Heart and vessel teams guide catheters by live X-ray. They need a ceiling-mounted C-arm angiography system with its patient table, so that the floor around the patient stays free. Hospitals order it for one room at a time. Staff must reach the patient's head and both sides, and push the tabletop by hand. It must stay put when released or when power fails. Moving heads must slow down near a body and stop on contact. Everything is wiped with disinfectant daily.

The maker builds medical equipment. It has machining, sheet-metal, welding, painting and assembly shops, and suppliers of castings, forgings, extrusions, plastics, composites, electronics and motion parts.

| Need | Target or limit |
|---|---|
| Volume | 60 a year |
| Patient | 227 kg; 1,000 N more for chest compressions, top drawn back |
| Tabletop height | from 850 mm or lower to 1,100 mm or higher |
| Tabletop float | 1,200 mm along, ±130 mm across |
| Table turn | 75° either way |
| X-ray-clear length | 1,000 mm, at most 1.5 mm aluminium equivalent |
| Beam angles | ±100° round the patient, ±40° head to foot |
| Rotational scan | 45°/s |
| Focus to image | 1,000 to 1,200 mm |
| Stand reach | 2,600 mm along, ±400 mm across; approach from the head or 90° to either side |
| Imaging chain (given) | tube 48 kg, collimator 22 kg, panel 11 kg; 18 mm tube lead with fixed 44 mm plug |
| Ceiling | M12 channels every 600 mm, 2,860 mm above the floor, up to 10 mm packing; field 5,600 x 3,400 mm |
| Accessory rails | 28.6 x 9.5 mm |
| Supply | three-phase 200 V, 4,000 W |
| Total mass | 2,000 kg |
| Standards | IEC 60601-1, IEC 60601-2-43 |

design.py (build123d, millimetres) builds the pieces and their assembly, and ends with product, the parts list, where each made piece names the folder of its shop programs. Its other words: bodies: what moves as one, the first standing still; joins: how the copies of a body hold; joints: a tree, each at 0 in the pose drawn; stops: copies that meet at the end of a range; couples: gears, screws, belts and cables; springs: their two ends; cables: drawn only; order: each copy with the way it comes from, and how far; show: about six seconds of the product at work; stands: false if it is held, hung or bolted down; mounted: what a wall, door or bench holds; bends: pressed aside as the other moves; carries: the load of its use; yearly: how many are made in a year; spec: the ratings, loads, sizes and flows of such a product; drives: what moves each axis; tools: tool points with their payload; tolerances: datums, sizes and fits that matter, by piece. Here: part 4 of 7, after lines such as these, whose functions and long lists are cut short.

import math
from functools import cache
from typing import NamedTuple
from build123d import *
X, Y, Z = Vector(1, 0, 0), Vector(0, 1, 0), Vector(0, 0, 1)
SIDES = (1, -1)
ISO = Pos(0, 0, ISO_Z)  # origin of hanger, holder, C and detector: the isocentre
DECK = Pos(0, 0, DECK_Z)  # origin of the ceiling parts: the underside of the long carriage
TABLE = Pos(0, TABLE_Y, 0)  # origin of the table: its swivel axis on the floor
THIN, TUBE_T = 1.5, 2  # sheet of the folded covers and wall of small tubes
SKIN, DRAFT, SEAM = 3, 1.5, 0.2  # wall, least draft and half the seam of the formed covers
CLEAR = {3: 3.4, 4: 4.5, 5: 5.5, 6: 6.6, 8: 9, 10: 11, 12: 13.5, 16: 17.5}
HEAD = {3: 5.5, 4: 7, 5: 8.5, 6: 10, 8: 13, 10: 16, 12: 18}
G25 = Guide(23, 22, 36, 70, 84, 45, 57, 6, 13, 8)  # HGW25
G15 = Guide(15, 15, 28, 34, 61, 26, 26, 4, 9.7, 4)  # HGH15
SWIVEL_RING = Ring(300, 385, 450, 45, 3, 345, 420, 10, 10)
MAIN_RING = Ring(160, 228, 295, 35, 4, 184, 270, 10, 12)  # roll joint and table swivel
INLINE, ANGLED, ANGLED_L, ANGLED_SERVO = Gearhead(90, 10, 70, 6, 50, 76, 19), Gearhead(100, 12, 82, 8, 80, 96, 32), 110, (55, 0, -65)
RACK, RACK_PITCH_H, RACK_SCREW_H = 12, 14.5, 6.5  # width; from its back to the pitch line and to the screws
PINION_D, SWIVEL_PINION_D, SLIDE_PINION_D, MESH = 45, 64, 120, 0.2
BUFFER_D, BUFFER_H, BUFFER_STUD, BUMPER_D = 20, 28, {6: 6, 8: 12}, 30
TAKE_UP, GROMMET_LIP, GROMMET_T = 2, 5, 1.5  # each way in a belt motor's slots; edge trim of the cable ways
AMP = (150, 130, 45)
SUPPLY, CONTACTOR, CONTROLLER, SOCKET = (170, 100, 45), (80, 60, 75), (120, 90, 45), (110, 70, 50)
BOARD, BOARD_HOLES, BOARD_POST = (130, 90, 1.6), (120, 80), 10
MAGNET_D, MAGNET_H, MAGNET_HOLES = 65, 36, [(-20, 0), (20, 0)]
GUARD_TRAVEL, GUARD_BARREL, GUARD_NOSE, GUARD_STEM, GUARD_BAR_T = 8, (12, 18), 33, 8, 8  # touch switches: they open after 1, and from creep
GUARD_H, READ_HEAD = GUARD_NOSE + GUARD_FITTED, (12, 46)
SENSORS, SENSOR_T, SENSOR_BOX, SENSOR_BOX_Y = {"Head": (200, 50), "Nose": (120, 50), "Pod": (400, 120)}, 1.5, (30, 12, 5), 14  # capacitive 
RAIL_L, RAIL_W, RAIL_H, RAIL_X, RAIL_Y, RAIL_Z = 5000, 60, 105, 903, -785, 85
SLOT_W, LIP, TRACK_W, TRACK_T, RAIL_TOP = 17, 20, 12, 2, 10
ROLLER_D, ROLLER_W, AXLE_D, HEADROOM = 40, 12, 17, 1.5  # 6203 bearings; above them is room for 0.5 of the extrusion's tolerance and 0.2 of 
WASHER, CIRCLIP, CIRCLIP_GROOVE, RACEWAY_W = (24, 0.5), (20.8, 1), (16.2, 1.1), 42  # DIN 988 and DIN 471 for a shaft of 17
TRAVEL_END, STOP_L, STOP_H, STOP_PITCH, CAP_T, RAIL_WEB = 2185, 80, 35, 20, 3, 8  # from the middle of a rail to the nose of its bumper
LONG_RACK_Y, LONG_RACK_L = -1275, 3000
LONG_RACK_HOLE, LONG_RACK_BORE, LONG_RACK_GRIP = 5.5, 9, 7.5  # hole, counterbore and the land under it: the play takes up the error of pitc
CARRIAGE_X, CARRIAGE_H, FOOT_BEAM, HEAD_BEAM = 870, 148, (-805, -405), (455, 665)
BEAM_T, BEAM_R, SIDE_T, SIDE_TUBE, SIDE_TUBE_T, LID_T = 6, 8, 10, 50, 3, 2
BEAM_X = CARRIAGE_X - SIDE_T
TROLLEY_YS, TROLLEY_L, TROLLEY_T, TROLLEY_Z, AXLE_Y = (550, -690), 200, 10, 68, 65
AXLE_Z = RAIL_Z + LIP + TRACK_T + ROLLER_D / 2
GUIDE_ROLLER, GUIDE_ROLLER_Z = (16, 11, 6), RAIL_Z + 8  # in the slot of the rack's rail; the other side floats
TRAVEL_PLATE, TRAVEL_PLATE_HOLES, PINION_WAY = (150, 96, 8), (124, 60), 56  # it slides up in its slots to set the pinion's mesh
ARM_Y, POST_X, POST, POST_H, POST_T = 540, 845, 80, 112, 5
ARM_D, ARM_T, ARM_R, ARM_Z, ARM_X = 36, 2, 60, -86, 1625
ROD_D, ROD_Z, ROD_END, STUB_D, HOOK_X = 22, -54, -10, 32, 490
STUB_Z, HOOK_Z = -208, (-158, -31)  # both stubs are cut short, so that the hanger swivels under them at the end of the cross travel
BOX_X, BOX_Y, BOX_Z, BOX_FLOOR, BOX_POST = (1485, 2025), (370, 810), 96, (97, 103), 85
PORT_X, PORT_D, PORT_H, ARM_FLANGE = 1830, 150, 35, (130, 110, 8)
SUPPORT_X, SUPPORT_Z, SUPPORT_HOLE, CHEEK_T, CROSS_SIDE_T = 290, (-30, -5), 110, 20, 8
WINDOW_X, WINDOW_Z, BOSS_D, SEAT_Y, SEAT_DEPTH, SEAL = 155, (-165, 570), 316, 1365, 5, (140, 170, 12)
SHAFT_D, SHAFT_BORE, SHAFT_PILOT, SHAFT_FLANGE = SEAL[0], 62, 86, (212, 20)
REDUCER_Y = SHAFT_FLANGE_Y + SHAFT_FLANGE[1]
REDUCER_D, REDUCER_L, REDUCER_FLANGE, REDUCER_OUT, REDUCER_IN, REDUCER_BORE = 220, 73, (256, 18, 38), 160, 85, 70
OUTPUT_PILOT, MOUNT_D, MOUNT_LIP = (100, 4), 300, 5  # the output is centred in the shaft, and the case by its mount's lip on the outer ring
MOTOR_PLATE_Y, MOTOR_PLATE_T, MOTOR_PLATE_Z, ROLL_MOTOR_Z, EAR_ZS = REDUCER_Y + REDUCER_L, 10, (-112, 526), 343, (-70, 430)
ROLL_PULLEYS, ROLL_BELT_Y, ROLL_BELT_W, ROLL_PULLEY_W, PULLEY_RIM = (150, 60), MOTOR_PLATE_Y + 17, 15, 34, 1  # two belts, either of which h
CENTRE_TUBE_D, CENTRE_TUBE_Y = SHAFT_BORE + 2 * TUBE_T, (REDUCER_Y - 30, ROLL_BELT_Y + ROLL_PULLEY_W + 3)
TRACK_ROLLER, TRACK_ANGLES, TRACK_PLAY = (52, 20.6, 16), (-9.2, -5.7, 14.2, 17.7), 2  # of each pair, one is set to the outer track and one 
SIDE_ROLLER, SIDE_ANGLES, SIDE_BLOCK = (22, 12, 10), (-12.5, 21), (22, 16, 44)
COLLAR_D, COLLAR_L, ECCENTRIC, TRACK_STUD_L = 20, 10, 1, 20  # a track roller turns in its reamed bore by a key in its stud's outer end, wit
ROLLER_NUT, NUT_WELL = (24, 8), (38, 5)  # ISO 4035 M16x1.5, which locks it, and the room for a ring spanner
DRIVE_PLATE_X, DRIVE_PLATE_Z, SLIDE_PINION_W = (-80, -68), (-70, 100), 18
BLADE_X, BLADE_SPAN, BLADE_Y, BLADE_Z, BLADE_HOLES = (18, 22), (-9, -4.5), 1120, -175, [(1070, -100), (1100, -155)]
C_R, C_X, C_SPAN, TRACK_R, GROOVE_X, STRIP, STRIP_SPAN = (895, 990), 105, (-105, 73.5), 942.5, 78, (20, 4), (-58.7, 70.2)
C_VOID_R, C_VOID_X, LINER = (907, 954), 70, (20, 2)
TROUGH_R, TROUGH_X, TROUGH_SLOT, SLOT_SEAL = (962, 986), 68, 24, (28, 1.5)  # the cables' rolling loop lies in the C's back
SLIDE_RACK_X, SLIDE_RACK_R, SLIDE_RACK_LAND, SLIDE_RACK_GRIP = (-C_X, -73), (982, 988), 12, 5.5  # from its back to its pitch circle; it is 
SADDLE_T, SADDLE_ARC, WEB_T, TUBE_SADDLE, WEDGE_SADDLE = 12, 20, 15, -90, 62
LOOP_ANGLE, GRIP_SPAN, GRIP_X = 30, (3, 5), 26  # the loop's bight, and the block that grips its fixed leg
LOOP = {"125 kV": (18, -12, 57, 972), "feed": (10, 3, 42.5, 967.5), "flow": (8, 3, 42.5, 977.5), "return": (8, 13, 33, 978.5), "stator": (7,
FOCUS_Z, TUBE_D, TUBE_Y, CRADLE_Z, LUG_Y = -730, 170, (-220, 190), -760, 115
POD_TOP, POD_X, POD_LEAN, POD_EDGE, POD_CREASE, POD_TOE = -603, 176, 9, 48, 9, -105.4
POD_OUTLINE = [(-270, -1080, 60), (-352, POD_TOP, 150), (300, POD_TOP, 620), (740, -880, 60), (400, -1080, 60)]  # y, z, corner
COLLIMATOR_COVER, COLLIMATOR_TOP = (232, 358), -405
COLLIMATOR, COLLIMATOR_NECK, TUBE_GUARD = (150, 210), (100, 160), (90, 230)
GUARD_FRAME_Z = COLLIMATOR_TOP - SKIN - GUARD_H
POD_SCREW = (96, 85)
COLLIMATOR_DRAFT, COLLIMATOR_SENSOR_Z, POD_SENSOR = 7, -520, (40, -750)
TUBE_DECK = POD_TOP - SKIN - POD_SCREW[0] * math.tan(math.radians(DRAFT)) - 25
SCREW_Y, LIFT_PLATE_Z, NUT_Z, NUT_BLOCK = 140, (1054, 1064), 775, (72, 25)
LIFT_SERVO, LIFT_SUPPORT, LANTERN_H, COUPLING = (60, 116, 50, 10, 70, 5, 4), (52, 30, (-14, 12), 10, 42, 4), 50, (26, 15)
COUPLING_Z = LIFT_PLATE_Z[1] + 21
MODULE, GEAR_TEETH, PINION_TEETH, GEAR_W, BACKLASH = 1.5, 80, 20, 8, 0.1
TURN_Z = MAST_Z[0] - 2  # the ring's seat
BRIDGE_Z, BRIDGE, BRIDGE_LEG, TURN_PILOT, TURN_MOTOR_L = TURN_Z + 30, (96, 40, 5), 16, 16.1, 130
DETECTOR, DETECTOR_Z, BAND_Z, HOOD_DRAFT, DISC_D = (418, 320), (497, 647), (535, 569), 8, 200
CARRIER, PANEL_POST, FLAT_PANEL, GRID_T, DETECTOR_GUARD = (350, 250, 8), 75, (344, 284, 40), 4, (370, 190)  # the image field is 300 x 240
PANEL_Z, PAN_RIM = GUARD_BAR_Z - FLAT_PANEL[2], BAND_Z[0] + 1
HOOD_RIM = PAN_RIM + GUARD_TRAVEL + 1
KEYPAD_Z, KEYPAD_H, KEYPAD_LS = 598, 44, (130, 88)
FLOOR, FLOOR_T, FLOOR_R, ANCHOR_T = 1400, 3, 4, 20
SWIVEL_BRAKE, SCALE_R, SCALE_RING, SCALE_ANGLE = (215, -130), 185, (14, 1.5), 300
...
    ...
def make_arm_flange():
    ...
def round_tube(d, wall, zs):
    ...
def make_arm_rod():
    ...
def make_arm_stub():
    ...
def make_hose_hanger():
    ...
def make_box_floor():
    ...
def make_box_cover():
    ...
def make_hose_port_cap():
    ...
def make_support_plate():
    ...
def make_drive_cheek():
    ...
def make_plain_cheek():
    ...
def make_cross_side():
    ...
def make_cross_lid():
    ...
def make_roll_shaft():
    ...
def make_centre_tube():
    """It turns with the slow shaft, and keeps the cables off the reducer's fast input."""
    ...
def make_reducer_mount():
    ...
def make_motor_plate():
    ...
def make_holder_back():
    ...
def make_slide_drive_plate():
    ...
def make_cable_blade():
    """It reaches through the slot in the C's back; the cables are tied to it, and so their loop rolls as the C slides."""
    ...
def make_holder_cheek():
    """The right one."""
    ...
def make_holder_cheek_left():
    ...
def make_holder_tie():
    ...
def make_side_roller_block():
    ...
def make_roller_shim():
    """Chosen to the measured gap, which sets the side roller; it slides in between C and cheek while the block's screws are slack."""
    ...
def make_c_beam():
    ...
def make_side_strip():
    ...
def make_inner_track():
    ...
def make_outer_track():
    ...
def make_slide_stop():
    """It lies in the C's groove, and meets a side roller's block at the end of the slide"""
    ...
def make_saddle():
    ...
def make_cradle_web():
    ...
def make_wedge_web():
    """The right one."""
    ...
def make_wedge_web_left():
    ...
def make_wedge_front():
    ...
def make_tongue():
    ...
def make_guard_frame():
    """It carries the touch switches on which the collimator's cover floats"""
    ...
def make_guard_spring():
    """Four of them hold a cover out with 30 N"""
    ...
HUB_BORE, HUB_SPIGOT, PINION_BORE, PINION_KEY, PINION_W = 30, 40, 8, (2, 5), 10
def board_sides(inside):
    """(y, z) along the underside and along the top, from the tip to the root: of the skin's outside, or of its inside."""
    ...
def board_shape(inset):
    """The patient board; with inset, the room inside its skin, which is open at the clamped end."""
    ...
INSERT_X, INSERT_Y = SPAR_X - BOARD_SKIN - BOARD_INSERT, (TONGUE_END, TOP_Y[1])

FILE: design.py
def insert_rooms():
    return [outline([(s * INSERT_X, 0), (s * 300, 0), (s * 300, INSERT_Y[1] + 12), (s * INSERT_X, INSERT_Y[1] + 12, 12)]) for s in SIDES]


@cache
def make_board_core():
    with BuildPart() as part:
        add(board_shape(BOARD_SKIN))
        for room in insert_rooms():
            prism(room, "z", FAR, CUT)
    return part.part


@cache
def make_board_insert():
    """Drawn as the right one; all its holes go through."""
    with BuildPart() as part:
        block((INSERT_X, INSERT_X + BOARD_INSERT), INSERT_Y, [side[-1][1] for side in board_sides(True)])
        tapped_holes(first(BOARD_SCREWS, 4), wall=BOARD_INSERT)
    return part.part


@cache
def make_patient_board():
    """The carbon-fibre skin, laid up round core and inserts."""
    with BuildPart() as part:
        add(board_shape(0))
        add(board_shape(BOARD_SKIN), mode=CUT)
        clearance_holes(BOARD_SCREWS)
    return part.part


def bracket_windows():
    window = rounded(*(both(side / 2 + 1) for side in RAIL_BRACKET), 1)
    for at in RAIL_BRACKETS:
        extrude(at * window, amount=SIDE_RAIL_GRIP, mode=CUT)


@cache
def make_rail_bracket():
    with BuildPart() as part:
        Box(*RAIL_BRACKET, SIDE_RAIL_X - GIRDER_X[1], align=LOW)
        rod(CLEAR[SIDE_RAIL_SCREWS.d], FAR, on(Location(), BRACKET_HOLES), CUT)
    return part.part


@cache
def make_deck():
    with BuildPart() as part:
        top = SPAR_TOP + DECK_T
        tray(both(DECK_X), (-TOP_Y[1] + 10, -TOP_Y[0] - 10), DECK_T, DECK_R, (top - 912, top - 912, 0, 0), Pos(0, 0, top) * FLIP)
        for ys in ((-240, 60), (100, 380), (430, 720)):
            prism(rounded(both(150), ys, 60), "z", FAR, CUT)
        block(both(SPAR_X + 1), (TONGUE_END - 2, TOP_Y[1]), FAR, CUT)  # way for the patient board's clamped end
        clearance_holes(DECK_SCREWS)
        bracket_windows()
    return part.part


@cache
def make_top_cover():
    with BuildPart() as part:
        tray(both(TOP_X), (-TOP_Y[1], -TOP_Y[0]), THIN, THIN, (TOP_Z - TOP_RIM,) * 4, Pos(0, 0, TOP_Z) * FLIP)
        prism(outline([(TOP_RAMP[0], TOP_RIM), (TOP_RAMP[2], TOP_RAMP[1]), (TOP_Y[1] + 20, TOP_RAMP[1]), (TOP_Y[1] + 20, 800), (TOP_RAMP[0], 800)]), "x", FAR, CUT)
        for y, x, z in zip(TOP_Y, (GIRDER_X[1] + 3, SPAR_X + 1), (FOOT_Z[1] - 1, TOP_Z)):  # ways for the spars and the patient board
            block(both(x), (y - 2 * THIN, y + 2 * THIN), (0, z), CUT)
        rod(DRIVER_WAY, (0, TOP_X - DECK_X + 1), DECK_SCREWS.seats, CUT)
        bracket_windows()
    return part.part


SIDE_RAIL_PLACES = [Pos(s * SIDE_RAIL_X, sum(SIDE_RAIL_Y) / 2, SIDE_RAIL_Z) * Rot(0, 0, 90 - 90 * s) for s in SIDES]


@cache
def make_accessory_rail():
    with BuildPart() as part:
        prism(rounded(both((SIDE_RAIL_Y[1] - SIDE_RAIL_Y[0]) / 2), both(SIDE_RAIL[1] / 2), 12), "x", (0, SIDE_RAIL[0]))
        clearance_holes(first(SIDE_RAIL_SCREWS, 8), place=SIDE_RAIL_PLACES[0])
    return part.part


@cache
def make_foot_lid_cover():
    with BuildPart() as part:
        high = FOOT_Z[1] - FOOT_Z[0]
        tray(both(FOOT_X), (-TOP_Y[0] + 1, -FOOT_Y), THIN, THIN, (high, high, 0, high), Pos(0, 0, FOOT_Z[1]) * FLIP)
        for s in SIDES:
            block((s * (FOOT_X - THIN), s * FOOT_X), SKIRT_Y, (SKIRT_Z, FOOT_Z[0] + 12))
        clearance_holes(FOOT_LID_TOP_SCREWS)
    return part.part


def key_places(kind):
    return [frame((KEY_PANEL_X, y, KEY_Z), -X, Y) for y in KEYS[kind][2]]


@cache
def make_key_panel():
    with BuildPart() as part:
        floor = PAN_Z[0] + SKIN
        tray((KEY_PANEL_X, KEY_PANEL_X + 34), (KEY_WINDOW[0] - 8, KEY_WINDOW[1] + 8), KEY_PANEL_T, KEY_PANEL_T, (FOOT_Z[0] - 3 - floor, 0, 0, 0), Pos(0, 0, floor))
        for length, high, ys in KEYS.values():
            for y in ys:
                block((KEY_PANEL_X - 1, KEY_PANEL_X + KEY_PANEL_T + 1), (y - length / 2 + 1, y + length / 2 - 1), (KEY_Z - high / 2 + 1, KEY_Z + high / 2 - 1), CUT)
        tapped_holes(KEY_PANEL_SCREWS, wall=KEY_PANEL_T)
        rod(11, FAR, PAN_POSTS[0].seats[1:], CUT)
    return part.part


@cache
def make_brake_board():
    with BuildPart() as part:
        block(both(BOARD[0] / 2), both(BOARD[1] / 2), (0, BOARD[2]))
        rod(3.2, FAR, on(Location(), grid(*BOARD_HOLES)), CUT)
    return part.part


# ---------------------------------------------------------------- bought parts

SCREW_HEADS = {"Screw": "ISO4762", "Earth screw": "ISO4762", "Rack screw": "ISO4762", "Flush screw": "ISO10642", "Bright screw": "ISO10642", "Painted screw": "ISO10642", "Button screw": "ISO7380", "Cover screw": "ISO7380", "Blue screw": "ISO7380", "Grey screw": "ISO7380", "Set screw": "ISO4026"}


@cache
def make_fastener(name):
    g = next(g for g in FASTENERS if g.name == name)
    d, r, end = g.d, g.d / 2, -g.length
    shank = [(0, end), (r - 0.1 * d, end), (r, end + 0.1 * d)]
    with BuildPart() as part:
        if g.kind == "Post":  # hexagon spacer, male and female
            prism(outline(circle(1.15 * HEAD[d], 6)), "z", (0, g.high))
            rod(d, (end, 0))
            rod(d, (g.high - post_depth(g), g.high), mode=CUT)
        elif g.kind in ("Buffer", "Bumper"):
            body = (BUFFER_D if g.kind == "Buffer" else BUMPER_D) / 2
            turned([(0, end), (r, end), (r, 0), (body, 0), (body, g.high), (0, g.high)])
        elif g.kind == "Dowel":
            rod(d, (0, g.length))
            chamfer(part.edges().filter_by(GeomType.CIRCLE), 0.1 * d)
        else:
            head = {"ISO4762": [(r, 0), (HEAD[d] / 2, 0), (HEAD[d] / 2, 0.9 * d), (HEAD[d] / 2 - 0.1 * d, d), (0, d)],
                    "ISO10642": [(r, -0.62 * d), (1.12 * d, 0), (0, 0)],
                    "ISO7380": [(r, 0), (0.95 * d, 0), (0.95 * d, 0.08 * d), (0.86 * d, 0.22 * d), (0.39 * d, 0.55 * d), (0, 0.55 * d)],
                    "ISO4026": [(r, 0), (0, 0)]}[SCREW_HEADS[g.kind]]
            turned(shank + head)
            top = head[-1][1]
            prism(outline(circle((0.92 if g.kind == "Screw" else 0.58) * d, 6)), "z", (top - 0.4 * d, top), CUT)
    return part.part


def post_depth(g):
    return min(g.high - 3, 2 * g.d + 4)


def guide_rail(g, length):
    with BuildPart() as part:
        block(both(length / 2), both(g.rail_w / 2), (0, g.rail_h))
        for s in SIDES:
            block(FAR, (s * (g.rail_w / 2 - 2), s * g.rail_w), (0.45 * g.rail_h, 0.75 * g.rail_h), CUT)
        places = on(Location(), [(u, 0) for u in guide_holes(length)])
        rod(CLEAR[g.rail_screw], FAR, places, CUT)
        rod(HEAD[g.rail_screw] + 1, (g.rail_grip, g.rail_h), places, CUT)
    return part.part


def block_holes(g):
    return on(Location(), grid(g.along, g.across), g.height)


@cache
def make_guide_block(g):
    with BuildPart() as part:
        play = 0.03
        block(both(g.block_l / 2), both(g.block_w / 2), (0.25 * g.rail_h, g.height))
        block(FAR, both(g.rail_w / 2 - 2 + play), (0, g.rail_h + play), CUT)
        for zs in ((0, 0.45 * g.rail_h + play), (0.75 * g.rail_h - play, g.rail_h + play)):
            block(FAR, both(g.rail_w / 2 + play), zs, CUT)
        rod(g.block_screw, (-2 * g.block_screw - 1, 0), block_holes(g), CUT)
    return part.part


@cache
def make_read_head():
    """It rides on the end of a block, over the magnetic scale in the rail's top."""
    with BuildPart() as part:
        block((G25.block_l / 2, G25.block_l / 2 + READ_HEAD[0]), both(READ_HEAD[1] / 2), (G25.rail_h + 0.5, G25.height - 2))
    return part.part


def make_swivel_scale():
    return round_tube(2 * SCALE_R + SCALE_RING[0], SCALE_RING[0], (0, SCALE_RING[1]))


def make_swivel_read_head():
    with BuildPart() as part:
        rod(12, (ANCHOR_T + FLOOR_T + SCALE_RING[1] + 1 - BASE_TOP, 0))
        prism(outline(circle(20, 6)), "z", (0, 12))
    return part.part


@cache
def make_cross_guide_rail():
    return guide_rail(G25, CROSS_GUIDE_L)


@cache
def make_column_guide_rail():
    return guide_rail(G15, COLUMN_GUIDE_L)


@cache
def make_lift_guide_rail():
    return guide_rail(G25, LIFT_GUIDE_L)


@cache
def make_slider_guide_rail():
    return guide_rail(G25, SLIDER_GUIDE_L)


@cache
def make_top_guide_rail():
    return guide_rail(G25, TOP_GUIDE_L)


def ring_race(ring, play):
    r, mid = ring.race / 2 + play, (ring.h + ring.step) / 2
    return [(r, -1), (r, mid - 3 - play), (r + 2, mid - 3 - play), (r + 2, mid + 3 + play), (r, mid + 3 + play), (r, ring.h + ring.step + 1)]


def ring_places(ring, pcd, z=0):
    return on(Location(), ring_holes(ring, pcd), z)


@cache
def make_outer_ring(ring):
    with BuildPart() as part:
        rod(ring.d, (0, ring.h))
        turned([(0, -1), *ring_race(ring, 0.03), (0, ring.h + ring.step + 1)], mode=CUT)
        places = ring_places(ring, ring.outer_pcd)
        if ring is SWIVEL_RING:
            rod(ring.screw, (0, 26), places, CUT)
        else:
            rod(CLEAR[ring.screw], FAR, places, CUT)
            rod(HEAD[ring.screw] + 1, (ring.h - ring.screw - 1, ring.h), places, CUT)
    return part.part


@cache
def make_inner_ring(ring):
    with BuildPart() as part:
        turned([(ring.bore / 2, -1), *ring_race(ring, 0), (ring.bore / 2, ring.h + ring.step + 1)])
        block(FAR, FAR, (ring.step, ring.h + ring.step), KEEP)
        places = ring_places(ring, ring.inner_pcd)
        rod(ring.screw if ring is MAIN_RING else CLEAR[ring.screw], FAR, places, CUT)
        if ring is SWIVEL_RING:
            rod(HEAD[ring.screw] + 1, (0, ring.step + 11), places, CUT)
            rod(HUB_DOWELS.d, FAR, seats_in(HUB_DOWELS, ISO.inverse() * DECK * SWIVEL_BEARING), CUT)  # reamed through ring and hanger together
    return part.part


def servo_body(side, length, place):
    """A servomotor from its flange backward: stator, brake, encoder cap and two plugs."""
    with BuildPart(mode=Mode.PRIVATE) as body:
        for zs, size in (((-0.6 * length, 0), side), ((-0.84 * length, -0.6 * length), side - 3), ((-length, -0.84 * length), side - 8)):
            prism(rounded(both(size / 2), both(size / 2), side / 7), "z", zs)
        for z in (-0.5 * length, -0.92 * length):
            block(both(side / 6), (0, side / 2 + 8), (z - length / 16, z + length / 16))
    add(place * body.part)


def output_seat(d):
    """The room that a unit's own bearings give its shaft."""
    turned([(0, 10), (d / 2 + 0.02, 10), (d / 2 + 0.02, -9.97), (d / 2 + 2.02, -9.97), (d / 2 + 2.02, -18.03), (0, -18.03)], mode=CUT)


def gear_flange(head):
    prism(rounded(both(head.flange / 2), both(head.flange / 2), 8), "z", (-head.thick, 0))
    rod(head.pilot, (0, 3))
    rod(CLEAR[head.screw], (-head.thick, 0), on(Location(), grid(head.holes, head.holes)), CUT)
    output_seat(head.shaft)

@cache
def make_inline_gearmotor(gear_l):
    with BuildPart() as part:
        rod(INLINE.body, (-INLINE.thick - gear_l, -INLINE.thick))
        servo_body(60, 150, Pos(0, 0, -INLINE.thick - gear_l))
        gear_flange(INLINE)
    return part.part


@cache
def make_angle_gearmotor():
    with BuildPart() as part:
        x, _, z = ANGLED_SERVO
        rod(ANGLED.body, (-ANGLED_L, -ANGLED.thick))
        block((0, x), both(27), (z - 27, z + 27))
        servo_body(58, 150, frame(ANGLED_SERVO, -X, Z))
        gear_flange(ANGLED)
    return part.part


SHAFT_KEYS = {PINION_BORE: PINION_KEY, 10: (3, 6.4), INLINE.shaft: (6, 12), 25: (8, 15.8), 30: (8, 18.3), ANGLED.shaft: (10, 19.3), REDUCER_IN: (10, 45.5)}  # DIN 6885: width, and reach from the axis


def shaft_key(d, zs):
    block((d / 2 - 2, SHAFT_KEYS[d][1] - 0.1), both(SHAFT_KEYS[d][0] / 2), (zs[0], zs[1] - 1))


@cache
def make_output_shaft(d, length, key_l, play=0):
    r = (d - play) / 2
    with BuildPart() as part:
        turned([(0, -18), (d / 2 + 2, -18), (d / 2 + 2, -10), (r, -10), (r, length - 0.5), (r - 0.5, length), (0, length)])
        shaft_key(d, (length - key_l, length))
    return part.part


SET_SCREWS, WHEEL_PLAY = {10: (4, 6), INLINE.shaft: (5, 6), 30: (6, 10), ANGLED.shaft: (6, 10), REDUCER_IN: (6, 10)}, 0.04  # by bore: thread and length


@cache
def make_wheel(d, width, bore, rims=0):
    """A keyed pinion, toothed pulley or coupling hub, held by a set screw; drawn on its pitch circle"""
    with BuildPart() as part:
        rod(d, (0, width))
        for z in row(0, width - PULLEY_RIM, rims):
            rod(d + 8, (z, z + PULLEY_RIM))
        rod(bore + WHEEL_PLAY, FAR, mode=CUT)
        block((0, SHAFT_KEYS[bore][1]), both(SHAFT_KEYS[bore][0] / 2), FAR, CUT)
        rod(SET_SCREWS[bore][0], (0, d), [frame((0, 0, width / 2), -X)], CUT)
    return part.part


def make_long_rack():
    """Screwed on from the side, behind its teeth; drawn up to its pitch line"""
    with BuildPart() as part:
        block(both(LONG_RACK_L / 2), (0, RACK_PITCH_H), (0, RACK))
        seats = seats_in(LONG_RACK_SCREWS, LONG_RACK)
        rod(LONG_RACK_HOLE, both(RACK), seats, CUT)
        rod(LONG_RACK_BORE, (0, RACK), seats, CUT)
    return part.part


def make_cross_rack():
    """Screwed on from the side, behind its teeth; drawn up to its pitch line"""
    with BuildPart() as part:
        block(both(CROSS_RACK_L / 2), (0, RACK_PITCH_H), (0, RACK))
        clearance_holes(CROSS_RACK_SCREWS, place=CROSS_RACK)
    return part.part


def make_slide_rack():
    """Drawn up to its pitch circle"""
    with BuildPart() as part:
        arc_of(rounded(SLIDE_RACK_X, SLIDE_RACK_R, 0), C_SPAN)
        clearance_holes(SLIDE_RACK_SCREWS)
    return part.part


@cache
def make_servo(side, length, pilot, shaft, pcd, screw, count):
    with BuildPart() as part:
        servo_body(side, length, Location())
        rod(pilot, (0, 2.5))
        output_seat(shaft)
        rod(screw, (-3.5 * screw, 0), on(Location(), circle(pcd, count, 135)), CUT)
    return part.part


@cache
def make_turn_gearmotor():
    with BuildPart() as part:
        turned([(0, 2), (8, 2), (8, 0), (18, 0), (18, -40), (16, -40), (16, -85), (18, -85), (18, -TURN_MOTOR_L), (0, -TURN_MOTOR_L)])
        output_seat(PINION_BORE)
        rod(3, (-8, 0), on(Location(), [(-14, 0), (14, 0)]), CUT)
    return part.part


def make_reducer_case():
    with BuildPart() as part:
        rod(REDUCER_D, (REDUCER_FLANGE[1] - 8, REDUCER_L))
        rod(REDUCER_FLANGE[0], REDUCER_FLANGE[1:])
        rod(REDUCER_OUT + 0.06, FAR, mode=CUT)
        rod(REDUCER_OUT + 8.06, (29.97, 40.03), mode=CUT)
        rod(CLEAR[8], FAR, on(Location(), CASE_HOLES), CUT)
        rod(6, (REDUCER_L - 14, REDUCER_L), on(Location(), ADAPTER_HOLES), CUT)
    return part.part


def make_reducer_output():
    with BuildPart() as part:
        rod(REDUCER_OUT, (0, REDUCER_L))
        rod(OUTPUT_PILOT[0], (-OUTPUT_PILOT[1], 0))
        rod(REDUCER_OUT + 8, (30, 40))
        rod(REDUCER_BORE, FAR, mode=CUT)
        rod(REDUCER_IN + 0.06, (5, REDUCER_L), mode=CUT)
        rod(REDUCER_IN + 8.06, (29.97, 40.03), mode=CUT)
        rod(CLEAR[10], FAR, on(Location(), OUTPUT_HOLES), CUT)
        rod(HEAD[10] + 1, (62, REDUCER_L), on(Location(), OUTPUT_HOLES), CUT)
    return part.part


def make_reducer_input():
    with BuildPart() as part:
        rod(REDUCER_IN, (6, ROLL_BELT_Y + ROLL_PULLEY_W - REDUCER_Y))
        rod(REDUCER_IN + 8, (30, 40))
        shaft_key(REDUCER_IN, (ROLL_BELT_Y - REDUCER_Y, ROLL_BELT_Y + ROLL_PULLEY_W - REDUCER_Y))
        rod(REDUCER_BORE, FAR, mode=CUT)
    return part.part


@cache
def belt(pulleys, centres, width, thick=2):
    """A closed belt round two pulleys; the small one lies on +X."""
    def band(grow):
        big, small = (d / 2 + grow for d in pulleys)
        a = math.degrees(math.acos((big - small) / centres))
        ends = [(Vector(*polar(big, s * a)), Vector(*polar(small, s * a)) + X * centres) for s in SIDES]
        return Face(Wire([Edge.make_line(*ends[0]), Edge.make_three_point_arc(ends[0][1], (centres + small, 0), ends[1][1]), Edge.make_line(*ends[1][::-1]), Edge.make_three_point_arc(ends[1][0], (-big, 0), ends[0][0])]))
    with BuildPart() as part:
        prism(band(thick), "z", (0, width))
        prism(band(0), "z", (0, width), CUT)
    return part.part


def make_slot_seal():
    """Its two lips close the trough, and part round the cable blade as it passes; they are drawn as one band, parted where the blade stands"""
    with BuildPart() as part:
        arc_of(rounded(both(SLOT_SEAL[0]), (C_R[1] - SLOT_SEAL[1], C_R[1]), 0), C_SPAN)
        arc_of(rounded(both(TROUGH_SLOT), (TROUGH_R[0], C_R[1] + 5), 0), (BLADE_SPAN[0] - 0.5, BLADE_SPAN[1] + 0.5), CUT)
    return part.part


def make_cable_grip():
    with BuildPart() as part:
        arc_of(rounded((GRIP_X, TROUGH_X), TROUGH_R, 0), GRIP_SPAN)
        for d, _, x, r in LOOP.values():
            rod(d, both(50), [Rot(sum(GRIP_SPAN) / 2, 0, 0) * Pos(x, r, 0)], CUT)
    return part.part


def make_tube_grommet():
    with BuildPart() as part:
        r, t = SHAFT_BORE / 2, GROMMET_T
        turned([(r - t, -GROMMET_LIP), (r, -GROMMET_LIP), (r, 0), (r + TUBE_T, 0), (r + TUBE_T, t), (r - t, t)])
    return part.part


GUARD_COLLAR = (11, 12, 17)


@cache
def make_guard_switch():
    with BuildPart() as part:
        rod(GUARD_BARREL[0], (-GUARD_BARREL[1], 0))
        prism(outline(circle(16.2, 6)), "z", (0, GUARD_NOSE))
        rod(GUARD_STEM + 0.2, (GUARD_COLLAR[2], GUARD_NOSE), mode=CUT)
        rod(GUARD_COLLAR[0] + 0.2, (GUARD_COLLAR[1] - GUARD_TRAVEL, GUARD_COLLAR[2]), mode=CUT)
    return part.part


@cache
def make_guard_plunger():
    with BuildPart() as part:
        rod(GUARD_COLLAR[0], GUARD_COLLAR[1:])
        rod(GUARD_STEM, (GUARD_COLLAR[2], GUARD_H))
        rod(4, (GUARD_H - 10, GUARD_H), mode=CUT)
    return part.part


@cache
def make_stud_roller(d, width, stud, stud_l, gap):
    """A track roller on a threaded stud, which points to -Z."""
    with BuildPart() as part:
        turned([(0, -stud_l), (stud / 2, -stud_l), (stud / 2, 0), (0.8 * stud, 0), (0.8 * stud, gap), (d / 2, gap), (d / 2, gap + width), (0, gap + width)])
        prism(outline(circle(0.6 * stud, 6)), "z", (gap + width - 4, gap + width + 2), CUT)
    return part.part


@cache
def make_track_roller():
    with BuildPart() as part:
        add(make_stud_roller(*STUD_ROLLERS["Track roller"]))
        rod(COLLAR_D - 0.02, (-COLLAR_L, 0), [Pos(ECCENTRIC, 0, 0)])
        prism(outline(circle(0.6 * TRACK_ROLLER[2], 6)), "z", (-TRACK_STUD_L, 6 - TRACK_STUD_L), CUT)
    return part.part


@cache
def make_roller_nut():
    with BuildPart() as part:
        (flats, high), r = ROLLER_NUT, TRACK_ROLLER[2] / 2
        corners = flats / math.cos(math.radians(30))
        prism(outline(circle(corners, 6)), "z", (0, high))
        turned([(r, 0), (flats / 2, 0), (corners / 2 + 0.5, 1.5), (corners / 2 + 0.5, high - 1.5), (flats / 2, high), (r, high)], mode=KEEP)
    return part.part


@cache
def make_trolley_bearing():
    return round_tube(ROLLER_D, (ROLLER_D - AXLE_D) / 2, (0, ROLLER_W))


@cache
def make_axle_washer():
    return round_tube(WASHER[0], (WASHER[0] - AXLE_D - 0.1) / 2, (0, WASHER[1]))


@cache
def make_circlip():
    with BuildPart() as part:
        turned(ring_profile(CIRCLIP_GROOVE[0], *CIRCLIP))
        block(both(1.5), (0, AXLE_D), FAR, CUT)
    return part.part


@cache
def make_support(flange, body, length, bore, pcd, screw):
    """The housing of a screw's bearing unit: its flange lies on z = 0."""
    with BuildPart() as part:
        rod(flange, (0, 6))
        rod(body, length)
        rod(bore + 6.06, FAR, mode=CUT)
        rod(bore + 10.06, (sum(length) / 2 - 3.03, sum(length) / 2 + 3.03), mode=CUT)
        rod(CLEAR[screw], FAR, on(Location(), circle(pcd, 4, 45)), CUT)
    return part.part


@cache
def make_support_sleeve(length, bore):
    with BuildPart() as part:
        rod(bore + 6, length)
        rod(bore + 10, (sum(length) / 2 - 3, sum(length) / 2 + 3))
        rod(bore - 0.02, FAR, mode=CUT)
        if SHAFT_KEYS[bore][1] < bore / 2 + 2:
            block((0, SHAFT_KEYS[bore][1]), both(SHAFT_KEYS[bore][0] / 2), FAR, CUT)
    return part.part


JACK_SUPPORT, JACK_BELT_W, LIFT_NUT_L = (100, 70, (-40, 12), 25, 84, 6), 16, 42
JACK_JOURNAL_Z, JACK_PULLEY_SEAT, JACK_PULLEY_W, LOCK_NUT = [BASE_TOP + z for z in JACK_SUPPORT[2]], 30, JACK_BELT_W + 2 + 2 * PULLEY_RIM, (38, 7)  # the belt runs between flanges, with 1 of play on each side
JACK_PULLEY_Z = [JACK_BELT_Z + (JACK_BELT_W + s * JACK_PULLEY_W) / 2 for s in (-1, 1)]


def make_lift_screw():
    with BuildPart() as part:
        shoulder, end = -LIFT_SUPPORT[2][1], COUPLING_Z - LIFT_PLATE_Z[0]
        rod(12, (NUT_Z - LIFT_NUT_L - 5 - LIFT_PLATE_Z[0], shoulder))
        rod(LIFT_SUPPORT[3], (shoulder, end))
        shaft_key(LIFT_SUPPORT[3], (end - COUPLING[1], end))
    return part.part


def make_lift_nut():
    with BuildPart() as part:
        rod(24, (-LIFT_NUT_L, 0))
        rod(42, (0, 8))
        rod(12.04, FAR, mode=CUT)
        rod(CLEAR[4], FAR, on(Location(), circle(33, 4, 45)), CUT)
    return part.part


def make_jack_screw():
    """The shoulder of the pulley's seat stands on the thrust bearings' sleeve, with 42 MPa at the drive's peak; the lock nut clamps the sleeve against it."""
    with BuildPart() as part:
        rod(JACK_SUPPORT[3], (JACK_JOURNAL_Z[0] - LOCK_NUT[1] - 2, JACK_JOURNAL_Z[1]))
        rod(JACK_PULLEY_SEAT, (JACK_JOURNAL_Z[1], JACK_PULLEY_Z[1]))
        rod(JACK_D, (JACK_PULLEY_Z[1], JACK_TOP))
        shaft_key(JACK_PULLEY_SEAT, JACK_PULLEY_Z)
    return part.part


def make_jack_lock_nut():
    with BuildPart() as part:
        (d, high), bore = LOCK_NUT, JACK_SUPPORT[3]
        turned([(bore / 2, -high), (d / 2, -high), (d / 2, -2), (JACK_PULLEY_SEAT / 2, -1), (JACK_PULLEY_SEAT / 2, 0), (bore / 2, 0)])
        with PolarLocations(d / 2, 4):
            Box(4, 5, 3 * high, mode=CUT)
    return part.part


def make_jack_nut():
    with BuildPart() as part:
        rod(50, (-40, 30))
        rod(80, (-14, 0))
        rod(JACK_D + 0.1, FAR, mode=CUT)
        rod(6, (-14, 0), on(Location(), circle(66, 4, 45)), CUT)
    return part.part


def make_roll_seal():
    return round_tube(SEAL[1], (SEAL[1] - SEAL[0]) / 2, (0, SEAL[2]))


LOCK_TIP, LOCK_COLLAR = ANCHOR_T + FLOOR_T + 3 - BASE_TOP, (24, 10, 30)


def make_lock_body():
    with BuildPart() as part:
        rod(LOCK_NOSE, (LOCK_TIP, 0))
        prism(rounded(both(LOCK_HOLES / 2 + 6), both(LOCK_HOLES / 2 + 6), 6), "z", (0, LOCK_SCREWS.grip))
        rod(40, (0, LOCK_H))
        rod(LOCK_D, (LOCK_TIP, LOCK_COLLAR[1]), mode=CUT)
        rod(LOCK_COLLAR[0] + 0.06, (LOCK_COLLAR[1], LOCK_COLLAR[2] + LOCK_STROKE), mode=CUT)
        clearance_holes(LOCK_SCREWS, place=LOCK)
    return part.part


def make_lock_bolt():
    with BuildPart() as part:
        rod(LOCK_D - 0.04, (LOCK_TIP - LOCK_STROKE, LOCK_COLLAR[1]))
        chamfer(part.edges().sort_by(Axis.Z)[0], 2.5)
        rod(LOCK_COLLAR[0], LOCK_COLLAR[1:])
    return part.part


@cache
def make_grommet(kind):
    wall = CABLE_WAYS[kind][3]
    with BuildPart() as part:
        prism(way_outline(kind), "z", (0, wall))
        for zs in ((-GROMMET_T, 0), (wall, wall + GROMMET_T)):
            prism(way_outline(kind, GROMMET_LIP), "z", zs)
        prism(way_outline(kind, -GROMMET_T), "z", FAR, CUT)
    return part.part


@cache
def make_brake_magnet():
    with BuildPart() as part:
        rod(MAGNET_D, (0, MAGNET_H))
        rod(5, (0, 14), on(Location(), MAGNET_HOLES), CUT)
    return part.part


@cache
def make_case(size, fins=0):
    """An electric unit on a base with two ears, with its plugs at the -Y side."""
    length, width, high = size
    with BuildPart() as part:
        block(both(length / 2), both(width / 2), (0, 3))
        block(both(length / 2 - 12), (-width / 2 + 10, width / 2), (0, high))
        for x in row(-length / 2 + 26, length / 2 - 26, 3 if length > 100 else 2):
            block((x - 10, x + 10), (-width / 2, 0), (high / 2 - 8, high / 2 + 8))
        for k in range(fins):
            block((-45 + 15 * k, -37 + 15 * k), (0, width), (high - 10, high), CUT)
        rod(CLEAR[4], FAR, on(Location(), case_holes(size)), CUT)
    return part.part


def make_junction_box():
    with BuildPart() as part:
        add(make_case(SOCKET))
        rod(JUNCTION_SCREWS.d, (0, 10), on(Location(), JUNCTION_HOLES), CUT)
    return part.part


@cache
def make_earth_lug():
    with BuildPart() as part:
        rod(10, (0, LUG_T))
        block((0, 10), both(2.5), (0, LUG_T))
        block((10, 20), both(2.5), (0, 5))
        rod(CLEAR[5], FAR, mode=CUT)
    return part.part


def make_tube_plug(d):
    """Its ribs are drawn as they lie in the tube, as one cylinder"""
    with BuildPart() as part:
        rod(d, (-2, 0))
        chamfer(part.edges().sort_by(Axis.Z)[0], 1)
        rod(d - 2 * TUBE_T + 0.04, (0, 12))
    return part.part


def make_rail_socket():
    with BuildPart() as part:
        block(both(48), both(14), (0, 3))
        block(both(32), both(14), (0, 34))
        rod(CLEAR[4], FAR, on(Location(), [(-40, 0), (40, 0)]), CUT)
    return part.part


def make_lead_clamp():
    with BuildPart() as part:
        block(both(48), both(14), (0, 3))
        block(both(24), both(14), (0, 34))
        rod(LOOP["125 kV"][0], FAR, [frame((0, 0, LEAD_CLAMP_H), X)], CUT)
        clearance_holes(LEAD_CLAMP_SCREWS, place=LEAD_CLAMP)
    return part.part


TUBE_AXIS = frame((0, 0, FOCUS_Z - 5), Y)
TUBE_SOCKETS = {"125 kV": (30, 0, 44, 20), "flow": (-24, 22, 16, 16), "return": (-44, 10, 16, 16), "stator": (-36, -22, 20, 16)}  # x, drop, d, length


def make_xray_tube():
    with BuildPart() as part:
        r, (y0, y1) = TUBE_D / 2, TUBE_Y
        turned([(0, y0), (r - 20, y0), (r, y0 + 20), (r, y1 - 12), (r - 12, y1), (0, y1)], TUBE_AXIS)
        for s in SIDES:
            block(both(C_X), (s * LUG_Y - 20, s * LUG_Y + 20), (CRADLE_Z, CRADLE_Z + 15))
        block(both(55), both(COLLIMATOR[1] / 2 + 18), (FOCUS_Z + 40, TUBE_DECK))
        block(both(POD_SCREW[0] + 8), both(POD_SCREW[1] + 10), (TUBE_DECK - 18, TUBE_DECK))
        for x, drop, d, length in TUBE_SOCKETS.values():
            rod(d, (y1, y1 + length), [TUBE_AXIS * Pos(x, drop, 0)])
        clearance_holes(TUBE_SCREWS)
        for g in (COLLIMATOR_SCREWS, POD_POSTS):
            rod(g.d, (-g.grip - 14, -g.grip), g.seats, CUT)
    return part.part


def make_collimator():
    with BuildPart() as part:
        w, length = COLLIMATOR
        block(both(w / 2 - 25), both(length / 2 + 16), (TUBE_DECK, TUBE_DECK + 6))
        prism(rounded(both(w / 2), both(length / 2), 15), "z", (TUBE_DECK, GUARD_FRAME_Z - GUARD_BAR_T))
        prism(rounded(*(both(side / 2) for side in COLLIMATOR_NECK), 10), "z", (TUBE_DECK, COLLIMATOR_TOP - SKIN - GUARD_TRAVEL - 2))
        prism(rounded(both(45), both(66), 6), "z", (COLLIMATOR_TOP - 30, COLLIMATOR_TOP), CUT)  # the beam's window
        clearance_holes(COLLIMATOR_SCREWS)
        rod(4, (-GUARD_BAR_T - 10, -GUARD_BAR_T), GUARD_FRAME_SCREWS.seats, CUT)
    return part.part


def make_flat_panel():
    with BuildPart() as part:
        prism(rounded(both(FLAT_PANEL[0] / 2), both(FLAT_PANEL[1] / 2), 20), "z", (PANEL_Z, PANEL_Z + FLAT_PANEL[2]))
        prism(rounded(both(140), both(95), 10), "z", (PANEL_Z, PANEL_Z + FLAT_PANEL[2] + 35))
        clearance_holes(PANEL_SCREWS, sink=10)
        rod(4, (-GRID_T - 10, 0), GRID_SCREWS.seats, CUT)
    return part.part


def make_scatter_grid():
    with BuildPart() as part:
        prism(rounded(both(FLAT_PANEL[0] / 2), both(FLAT_PANEL[1] / 2), 20), "z", (PANEL_Z - GRID_T, PANEL_Z))
        clearance_holes(GRID_SCREWS)
    return part.part


def make_contact_bumper():
    with BuildPart() as part:
        prism(rounded(both(DETECTOR[0] / 2), both(DETECTOR[1] / 2), 28), "z", BAND_Z)
        add(hood_shape(0), mode=CUT)
        prism(rounded(both(HOOD[0]), both(HOOD[1]), 30), "z", (BAND_Z[0], HOOD_RIM), CUT)  # the pan's rim rises in here
    return part.part


def make_safety_edge():
    x, y, r, (z, _) = UPPER_SLEEVE
    with BuildPart() as part:
        for inset, width, zs in ((0, EDGE[0], (z - EDGE[1], z)), (THIN, EDGE_LIP[0], (z, z + EDGE_LIP[1]))):
            for by, mode in ((inset, ADD), (inset + width, CUT)):
                prism(rounded(both(x - by), both(y - by), r - by), "z", zs, mode)
    return part.part


def make_safety_pad():
    with BuildPart() as part:
        prism(rounded(both(SAFETY_PAD[0] / 2), both(SAFETY_PAD[1] / 2), 3), "z", (-SAFETY_PAD[2], 0))
    return part.part


def keypad_places(turns):
    lean = (KEYPAD_Z - BAND_Z[0]) * tan(HOOD_DRAFT)
    return [Rot(0, 0, a) * Pos(0, lean - HOOD[a % 180 == 0], KEYPAD_Z) * Rot(90 - HOOD_DRAFT, 0, 0) for a in turns]


@cache
def make_keypad(length):
    with BuildPart() as part:
        with BuildSketch():
            SlotOverall(length, KEYPAD_H)
        extrude(amount=1.2)
    return part.part


def inside_wall(x, y, z, lean):
    """A place on the inside of a cover's wall that faces +X and leans in toward its top; (x, y, z) lies on the outside."""
    return frame((x, y, z), -X - Z * tan(lean), -Y) * Pos(0, 0, SKIN)


TURNS = (0, 90, 180, 270)
DETECTOR_SENSORS = [at * Pos(0, 0, -SKIN) * Rot(0, 180, 0) for at in keypad_places(TURNS)]
COLLIMATOR_SENSORS = [Rot(0, 0, a - 90) * inside_wall(COLLIMATOR_COVER[a % 180 == 0] / 2 - (COLLIMATOR_SENSOR_Z - POD_TOP - 1) * tan(COLLIMATOR_DRAFT), 0, COLLIMATOR_SENSOR_Z, COLLIMATOR_DRAFT) for a in TURNS]
POD_SENSORS = [Rot(0, 0, 90 - 90 * s) * inside_wall(POD_X + (POD_SENSOR[1] - POD_TOP) * tan(POD_LEAN), s * POD_SENSOR[0], POD_SENSOR[1], -POD_LEAN) for s in SIDES]


@cache
def make_sensor(kind):
    """A foil electrode with its own electronics; a keypad's lead may pass through its middle."""
    with BuildPart() as part:
        prism(rounded(*(both(side / 2) for side in SENSORS[kind]), 5), "z", (0, SENSOR_T))
        with Locations((0, SENSOR_BOX_Y, SENSOR_T)):
            Box(*SENSOR_BOX, align=LOW)
        rod(8, FAR, mode=CUT)
    return part.part


@cache
def make_key(kind):
    length, high, _ = KEYS[kind]
    with BuildPart() as part:
        prism(rounded(both(length / 2), both(high / 2), 2), "z", (0, 6))
        block(both(length / 2 - 1), both(high / 2 - 1), (-24, 0))
    return part.part


def pod_front(z):
    """The tube cover's front wall at a height: its y at the seam, and its outward normal."""
    (y0, z0, _), (y1, z1, _) = POD_OUTLINE[:2]
    return y0 + (y1 - y0) * (z - z0) / (z1 - z0), Vector(0, z0 - z1, y1 - y0).normalized()


STOP_BUTTON = frame((0, pod_front(STOP_BUTTON_Z)[0], STOP_BUTTON_Z), pod_front(STOP_BUTTON_Z)[1])


def make_stop_button():
    with BuildPart() as part:
        r = STOP_BUTTON_D / 2
        turned([(0, -32), (15, -32), (15, -SKIN - 0.5), (10.8, -SKIN - 0.5), (10.8, 0), (r, 0), (r, 4), (r - 4, 7), (0, 8)])
    return part.part


# ---------------------------------------------------------------- shafts and the set screws of their wheels

LONG_SHAFT, CROSS_SHAFT, ROLL_SHAFT, JACK_SHAFT = ((INLINE.shaft, *size) for size in ((26 + TRAVEL_PLATE[2], 14), (52, 12), (51, ROLL_PULLEY_W), (33, JACK_PULLEY_W)))  # d, length, hub
SWIVEL_SHAFT, SLIDE_SHAFT = (ANGLED.shaft, 58, 30), (ANGLED.shaft, 36, SLIDE_PINION_W)
LIFT_SHAFT, TURN_SHAFT = (LIFT_SERVO[3], LIFT_PLATE_Z[1] + LANTERN_H - COUPLING_Z, COUPLING[1]), (PINION_BORE, 19, PINION_W)


def wheel_screw(origin, motor, shaft, _):
    d, length = SET_SCREWS[shaft[0]]
    return screws(origin, d, length, 0, [motor * frame((-shaft[0] / 2 - length, 0, shaft[1] - shaft[2] / 2), -X)], "Set screw")


# origin, place of the shaft, the shaft, pitch diameter
WHEELS = {"Long pinion": (DECK, LONG_MOTOR, LONG_SHAFT, PINION_D - 2 * MESH), "Cross pinion": (DECK, CROSS_MOTOR, CROSS_SHAFT, PINION_D - 2 * MESH), "Swivel pinion": (DECK, SWIVEL_MOTOR, SWIVEL_SHAFT, SWIVEL_PINION_D - 2 * MESH),
          "Roll motor pulley": (ISO, ROLL_MOTOR, ROLL_SHAFT, ROLL_PULLEYS[1]), "Reducer pulley": (ISO, ROLL_AXIS, (REDUCER_IN, ROLL_BELT_Y + ROLL_PULLEY_W, ROLL_PULLEY_W), ROLL_PULLEYS[0]),
          "Slide pinion": (ISO, SLIDE_MOTOR, SLIDE_SHAFT, SLIDE_PINION_D - 2 * MESH), "Motor coupling hub": (ISO, LIFT_MOTOR, LIFT_SHAFT, COUPLING[0]),
          "Screw coupling hub": (ISO, Pos(0, SCREW_Y, 0), (LIFT_SUPPORT[3], COUPLING_Z, COUPLING[1]), COUPLING[0]),
          "Jack motor pulley": (TABLE, JACK_MOTOR, JACK_SHAFT, JACK_PULLEYS[1]), "Jack pulley": (TABLE, JACK, (JACK_PULLEY_SEAT, JACK_PULLEY_Z[1], JACK_PULLEY_W), JACK_PULLEYS[0])}
WHEEL_SCREWS = {wheel: wheel_screw(*seat) for wheel, seat in WHEELS.items()}


# ---------------------------------------------------------------- places of the drive parts

ROLL_SERVO = (80, 175, 70, INLINE.shaft, 90, 6, 4)
GEAR_L, JACK_GEAR_L = 80, 36
TURN_PHASE = Rot(0, 0, 180 / PINION_TEETH)
ROLL_BEARING, ROLL_REDUCER, TABLE_BEARING, TURN_BEARING = ROLL_AXIS * Pos(0, 0, SEAT_Y), ROLL_AXIS * Pos(0, 0, REDUCER_Y), Pos(0, 0, TABLE_RING_Z), Pos(0, 0, TURN_Z)
STUD_ROLLERS = {"Track roller": (*TRACK_ROLLER, TRACK_STUD_L, 2.4), "Side roller": (*SIDE_ROLLER, SIDE_BLOCK[1], 0.6), "Guide roller": (*GUIDE_ROLLER, 16, 0.6)}
GUARDS = [ISO * at for at in (*TUBE_GUARDS, *DETECTOR_GUARDS)]
SHIMS = [origin * b * Pos(0, 0, G25.height) for origin, blocks in ((DECK, CROSS_BLOCKS[2:]), (TABLE, LIFT_BLOCKS[4:])) for b in blocks]

AMP_PLACES = [DECK * BEAM_AMP, *(DECK * at for at in CROSS_AMPS), ISO * ROLL_AMP, ISO * SLIDE_AMP, ISO * WEDGE_AMP, TABLE * JACK_AMP]
TURNED = [Location(), HALF_TURN]


def wheel_on(name, rims=0):
    origin, place, (bore, end, width), d = WHEELS[name]
    return origin * place * Pos(0, 0, end - width) * make_wheel(d, width, bore, rims)


def fitted(name):
    return [g.origin * s * make_fastener(name) for g in FASTENERS if g.name == name for s in g.seats]


if __name__ == "__main__":
    assembly = Compound(children=[
        *[DECK * r * make_rail() for r in RAILS],  # Rail
        *[DECK * r * Pos(0, y, RAIL_H) * make_rail_clamp() for r in RAILS for y in CLAMP_YS],  # Rail clamp
        *[DECK * r * Pos(s * (SLOT_W + TRACK_W) / 2, 0, LIP) * make_rail_track() for r in RAILS for s in SIDES],  # Rail track
        *[DECK * at * make_rail_stop() for at in RAIL_STOPS],  # Rail stop
        *[DECK * r * Pos(0, s * (RAIL_L + CAP_T) / 2, 0) * make_rail_cap() for r in RAILS for s in SIDES],  # Rail cap
        DECK * LONG_RACK * make_long_rack(),  # Long rack-1
        DECK * RAIL_SOCKET * make_rail_socket(),  # Supply socket-1
        DECK * LEAD_CLAMP * make_lead_clamp(),  # Lead clamp-1
        *[origin * at * make_earth_lug() for origin, at in EARTH_LUGS],  # Earth lug
        DECK * make_foot_beam(),  # Foot beam-1
        DECK * make_head_beam(),  # Head beam-1
        *[DECK * g * make_rail_pad() for g in CROSS_GUIDES],  # Rail pad
        DECK * CROSS_RACK * make_rack_pad(),  # Rack pad-1
        *[at * make_guide_shim() for at in SHIMS],  # Guide shim
        DECK * make_side_plate(),  # Drive side plate-1
        DECK * make_plain_side_plate(),  # Plain side plate-1
        DECK * make_travel_motor_plate(),  # Travel motor plate-1
        *[DECK * Pos(s * (BEAM_X - SIDE_TUBE / 2), 0, SIDE_TUBE / 2) * make_side_tube() for s in SIDES],  # Side tube
        *[DECK * at * make_cross_stop() for at in CROSS_STOPS],  # Cross stop
        *[DECK * Pos(s * (CARRIAGE_X + TROLLEY_FOOT / 2), y, TROLLEY_Z) * make_trolley_foot() for s in SIDES for y in TROLLEY_YS],  # Trolley foot
        *[DECK * t * make_trolley_plate() for t in TROLLEYS],  # Trolley plate
        *[DECK * t * frame((0, k * AXLE_Y, AXLE_Z), X) * make_axle() for t in TROLLEYS for k in SIDES],  # Axle
        *[DECK * at * make_axle_washer() for at in AXLE_ENDS],  # Axle washer
        *[DECK * at * Pos(0, 0, WASHER[1]) * make_trolley_bearing() for at in AXLE_ENDS],  # Trolley bearing
        *[DECK * at * Pos(0, 0, WASHER[1] + ROLLER_W) * make_circlip() for at in AXLE_ENDS],  # Circlip
        *[DECK * t * Pos(0, 0, GUIDE_ROLLER_Z) * make_stud_roller(*STUD_ROLLERS["Guide roller"]) for t in TROLLEYS[:2]],  # Guide roller
        DECK * make_foot_lid(),  # Foot lid-1
        DECK * make_head_lid(),  # Head lid-1
        *[DECK * at * make_grommet("Lid") for at in (*FOOT_WAYS, HEAD_WAY)],  # Lid grommet
        DECK * LONG_MOTOR * make_inline_gearmotor(GEAR_L),  # Travel gearmotor-1
        DECK * CROSS_MOTOR * make_inline_gearmotor(GEAR_L),  # Cross gearmotor-1
        DECK * LONG_MOTOR * make_output_shaft(*LONG_SHAFT),  # Travel motor shaft-1
        DECK * CROSS_MOTOR * make_output_shaft(*CROSS_SHAFT),  # Cross motor shaft-1
        wheel_on("Long pinion"),  # Long pinion-1
        wheel_on("Cross pinion"),  # Cross pinion-1
        DECK * CROSS_RACK * make_cross_rack(),  # Cross rack-1
        *[DECK * g * make_cross_guide_rail() for g in CROSS_GUIDES],  # Cross guide rail
        *[DECK * b * make_guide_block(G25) for b in CROSS_BLOCKS],  # Cross guide block
        *[at * make_case(AMP, 7) for at in AMP_PLACES],  # Servo amplifier
        *[at * make_case(SUPPLY) for at in (DECK * BEAM_SUPPLY, TABLE * TABLE_SUPPLY)],  # Power supply
        *[DECK * at * make_case(CONTACTOR) for at in BEAM_CONTACTORS],  # Safety contactor
        DECK * BEAM_CONTROLLER * make_case(CONTROLLER),  # Safety controller-1
        TABLE * TABLE_BOARD * Pos(0, 0, BOARD_POST) * make_brake_board(),  # Brake board-1
        DECK * Pos(POST_X, ARM_Y, 0) * make_arm_post(),  # Arm post-1
        DECK * Pos(POST_X, ARM_Y, -POST_H) * make_post_cap(),  # Post cap-1
        DECK * Pos(0, ARM_Y, 0) * make_arm_tube(),  # Arm tube-1
        DECK * Pos(ARM_X, ARM_Y, ARM_TOP) * make_arm_flange(),  # Arm flange-1
        DECK * frame((0, ARM_Y, ROD_Z), X) * make_arm_rod(),  # Arm rod-1
        DECK * Pos(POST_X, ARM_Y, 0) * make_arm_stub(),  # Arm stub-1
        DECK * frame((ROD_END, ARM_Y, ROD_Z), X) * make_tube_plug(ROD_D),  # Rod plug-1
        DECK * Pos(POST_X, ARM_Y, STUB_Z) * make_tube_plug(STUB_D),  # Stub plug-1
        DECK * Pos(HOOK_X, ARM_Y, 0) * make_hose_hanger(),  # Hose hanger-1
        DECK * make_box_floor(),  # Box floor-1
        DECK * make_box_cover(),  # Box cover-1
        DECK * Pos(PORT_X, ARM_Y + 50, BOX_FLOOR[0]) * make_hose_port_cap(),  # Hose port cap-1
        DECK * BOX_SOCKET * make_case(SOCKET),  # Tube socket-1
        DECK * make_support_plate(),  # Support plate-1
        DECK * make_drive_cheek(),  # Drive cheek-1
        DECK * make_plain_cheek(),  # Plain cheek-1
        *[DECK * Pos(s * (SUPPORT_X - CROSS_SIDE_T / 2), 0, 0) * make_cross_side() for s in SIDES],  # Cross side
        DECK * make_cross_lid(),  # Cross lid-1
        DECK * CROSS_WAY * make_grommet("Cross"),  # Cross grommet-1
        DECK * make_carriage_tray(),  # Carriage tray-1
        DECK * SWIVEL_MOTOR * make_angle_gearmotor(),  # Swivel gearmotor-1
        DECK * SWIVEL_MOTOR * make_output_shaft(*SWIVEL_SHAFT),  # Swivel motor shaft-1
        wheel_on("Swivel pinion"),  # Swivel pinion-1
        DECK * SWIVEL_BEARING * make_outer_ring(SWIVEL_RING),  # Swivel outer ring-1
        DECK * SWIVEL_BEARING * make_inner_ring(SWIVEL_RING),  # Swivel inner ring-1
        ISO * make_hanger(),  # Hanger-1
        ISO * BLUE * make_blue_cover(),  # Rear cover-1
        ISO * ROLL_AXIS * Pos(0, 0, SEAT_Y - 20) * make_roll_seal(),  # Roll seal-1
        *[at * make_outer_ring(MAIN_RING) for at in (ISO * ROLL_BEARING, TABLE * TABLE_BEARING)],  # Main outer ring
        *[at * make_inner_ring(MAIN_RING) for at in (ISO * ROLL_BEARING, TABLE * TABLE_BEARING)],  # Main inner ring
        ISO * ROLL_AXIS * make_roll_shaft(),  # Roll shaft-1
        ISO * ROLL_AXIS * make_centre_tube(),  # Centre tube-1
        ISO * ROLL_AXIS * Pos(0, 0, CENTRE_TUBE_Y[1]) * make_tube_grommet(),  # Tube grommet-1
        ISO * ROLL_AXIS * make_reducer_mount(),  # Reducer mount-1
        ISO * ROLL_REDUCER * make_reducer_case(),  # Reducer case-1
        ISO * ROLL_REDUCER * make_reducer_output(),  # Reducer output-1
        ISO * ROLL_REDUCER * make_reducer_input(),  # Reducer input-1
        ISO * make_motor_plate(),  # Motor plate-1
        ISO * ROLL_MOTOR * make_servo(*ROLL_SERVO),  # Roll servomotor-1
        ISO * ROLL_MOTOR * make_output_shaft(*ROLL_SHAFT),  # Roll motor shaft-1
        wheel_on("Roll motor pulley", rims=3),  # Roll motor pulley-1
        wheel_on("Reducer pulley"),  # Reducer pulley-1

        *[ISO * frame((0, ROLL_BELT_Y + (ROLL_PULLEY_W - ROLL_BELT_W) / 2 + s * (ROLL_PULLEY_W - PULLEY_RIM) / 4, 0), Y, Z) * belt(ROLL_PULLEYS, ROLL_MOTOR_Z, ROLL_BELT_W) for s in SIDES],  # Roll belt
        ISO * make_holder_back(),  # Holder back-1
        ISO * make_slide_drive_plate(),  # Slide drive plate-1
        ISO * make_holder_cheek(),  # Holder cheek-1
        ISO * make_holder_cheek_left(),  # Holder cheek left-1
        *[ISO * at * make_holder_tie() for at in HOLDER_TIES],  # Holder tie
        *[ISO * at * make_track_roller() for at in TRACK_ROLLERS],  # Track roller
        *[ISO * at * make_roller_nut() for at in ROLLER_NUTS],  # Roller nut
        *[ISO * b * make_roller_shim() for b in SIDE_BLOCKS],  # Roller shim
        *[ISO * b * make_side_roller_block() for b in SIDE_BLOCKS],  # Side roller block
        *[ISO * b * Pos(SIDE_ROLLER_X, 0, 0) * make_stud_roller(*STUD_ROLLERS["Side roller"]) for b in SIDE_BLOCKS],  # Side roller
        ISO * SLIDE_MOTOR * make_angle_gearmotor(),  # Slide gearmotor-1
        ISO * SLIDE_MOTOR * make_output_shaft(*SLIDE_SHAFT),  # Slide motor shaft-1
        wheel_on("Slide pinion"),  # Slide pinion-1
        ISO * make_slide_rack(),  # Slide rack-1
        ISO * make_cable_blade(),  # Cable blade-1
        ISO * make_holder_cover_right(),  # Holder cover right-1
        ISO * make_holder_cover_left(),  # Holder cover left-1
        ISO * make_c_beam(),  # C beam-1
        *[ISO * Pos(s * (GROOVE_X + STRIP[1] / 2), 0, 0) * make_side_strip() for s in SIDES],  # Side strip
        *[ISO * Pos(s * (C_X - 1 - LINER[0] / 2), 0, 0) * make_inner_track() for s in SIDES],  # Inner track
        *[ISO * Pos(s * (C_X - 1 - LINER[0] / 2), 0, 0) * make_outer_track() for s in SIDES],  # Outer track
        *[ISO * at * make_slide_stop() for at in SLIDE_STOPS],  # Slide stop
        ISO * make_slot_seal(),  # Slot seal-1
        ISO * make_cable_grip(),  # Cable grip-1
        *[ISO * Rot(a, 0, 0) * make_saddle() for a in (TUBE_SADDLE, WEDGE_SADDLE)],  # Saddle
        *[ISO * Pos(s * (C_X - WEB_T / 2), 0, 0) * make_cradle_web() for s in SIDES],  # Cradle web
        ISO * make_xray_tube(),  # X-ray tube-1
        ISO * make_collimator(),  # Collimator-1
        ISO * make_guard_frame(),  # Guard frame-1
        *[at * make_guard_switch() for at in GUARDS],  # Guard switch
        *[at * make_guard_plunger() for at in GUARDS],  # Guard plunger
        *[at * Pos(0, 0, GUARD_NOSE) * make_guard_spring() for at in GUARDS],  # Guard spring
        ISO * Rot(0, POD_LEAN, 0) * make_tube_cover_right(),  # Tube cover right-1
        ISO * Rot(0, -POD_LEAN, 0) * make_tube_cover_left(),  # Tube cover left-1
        ISO * make_collimator_cover(),  # Collimator cover-1
        ISO * STOP_BUTTON * make_stop_button(),  # Stop button-1
        ISO * Pos(C_X - WEB_T / 2, 0, 0) * make_wedge_web(),  # Wedge web-1
        ISO * Pos(WEB_T / 2 - C_X, 0, 0) * make_wedge_web_left(),  # Wedge web left-1
        ISO * make_wedge_front(),  # Wedge front-1
        ISO * JUNCTION * make_junction_box(),  # Junction box-1
        ISO * make_tongue(),  # Tongue-1
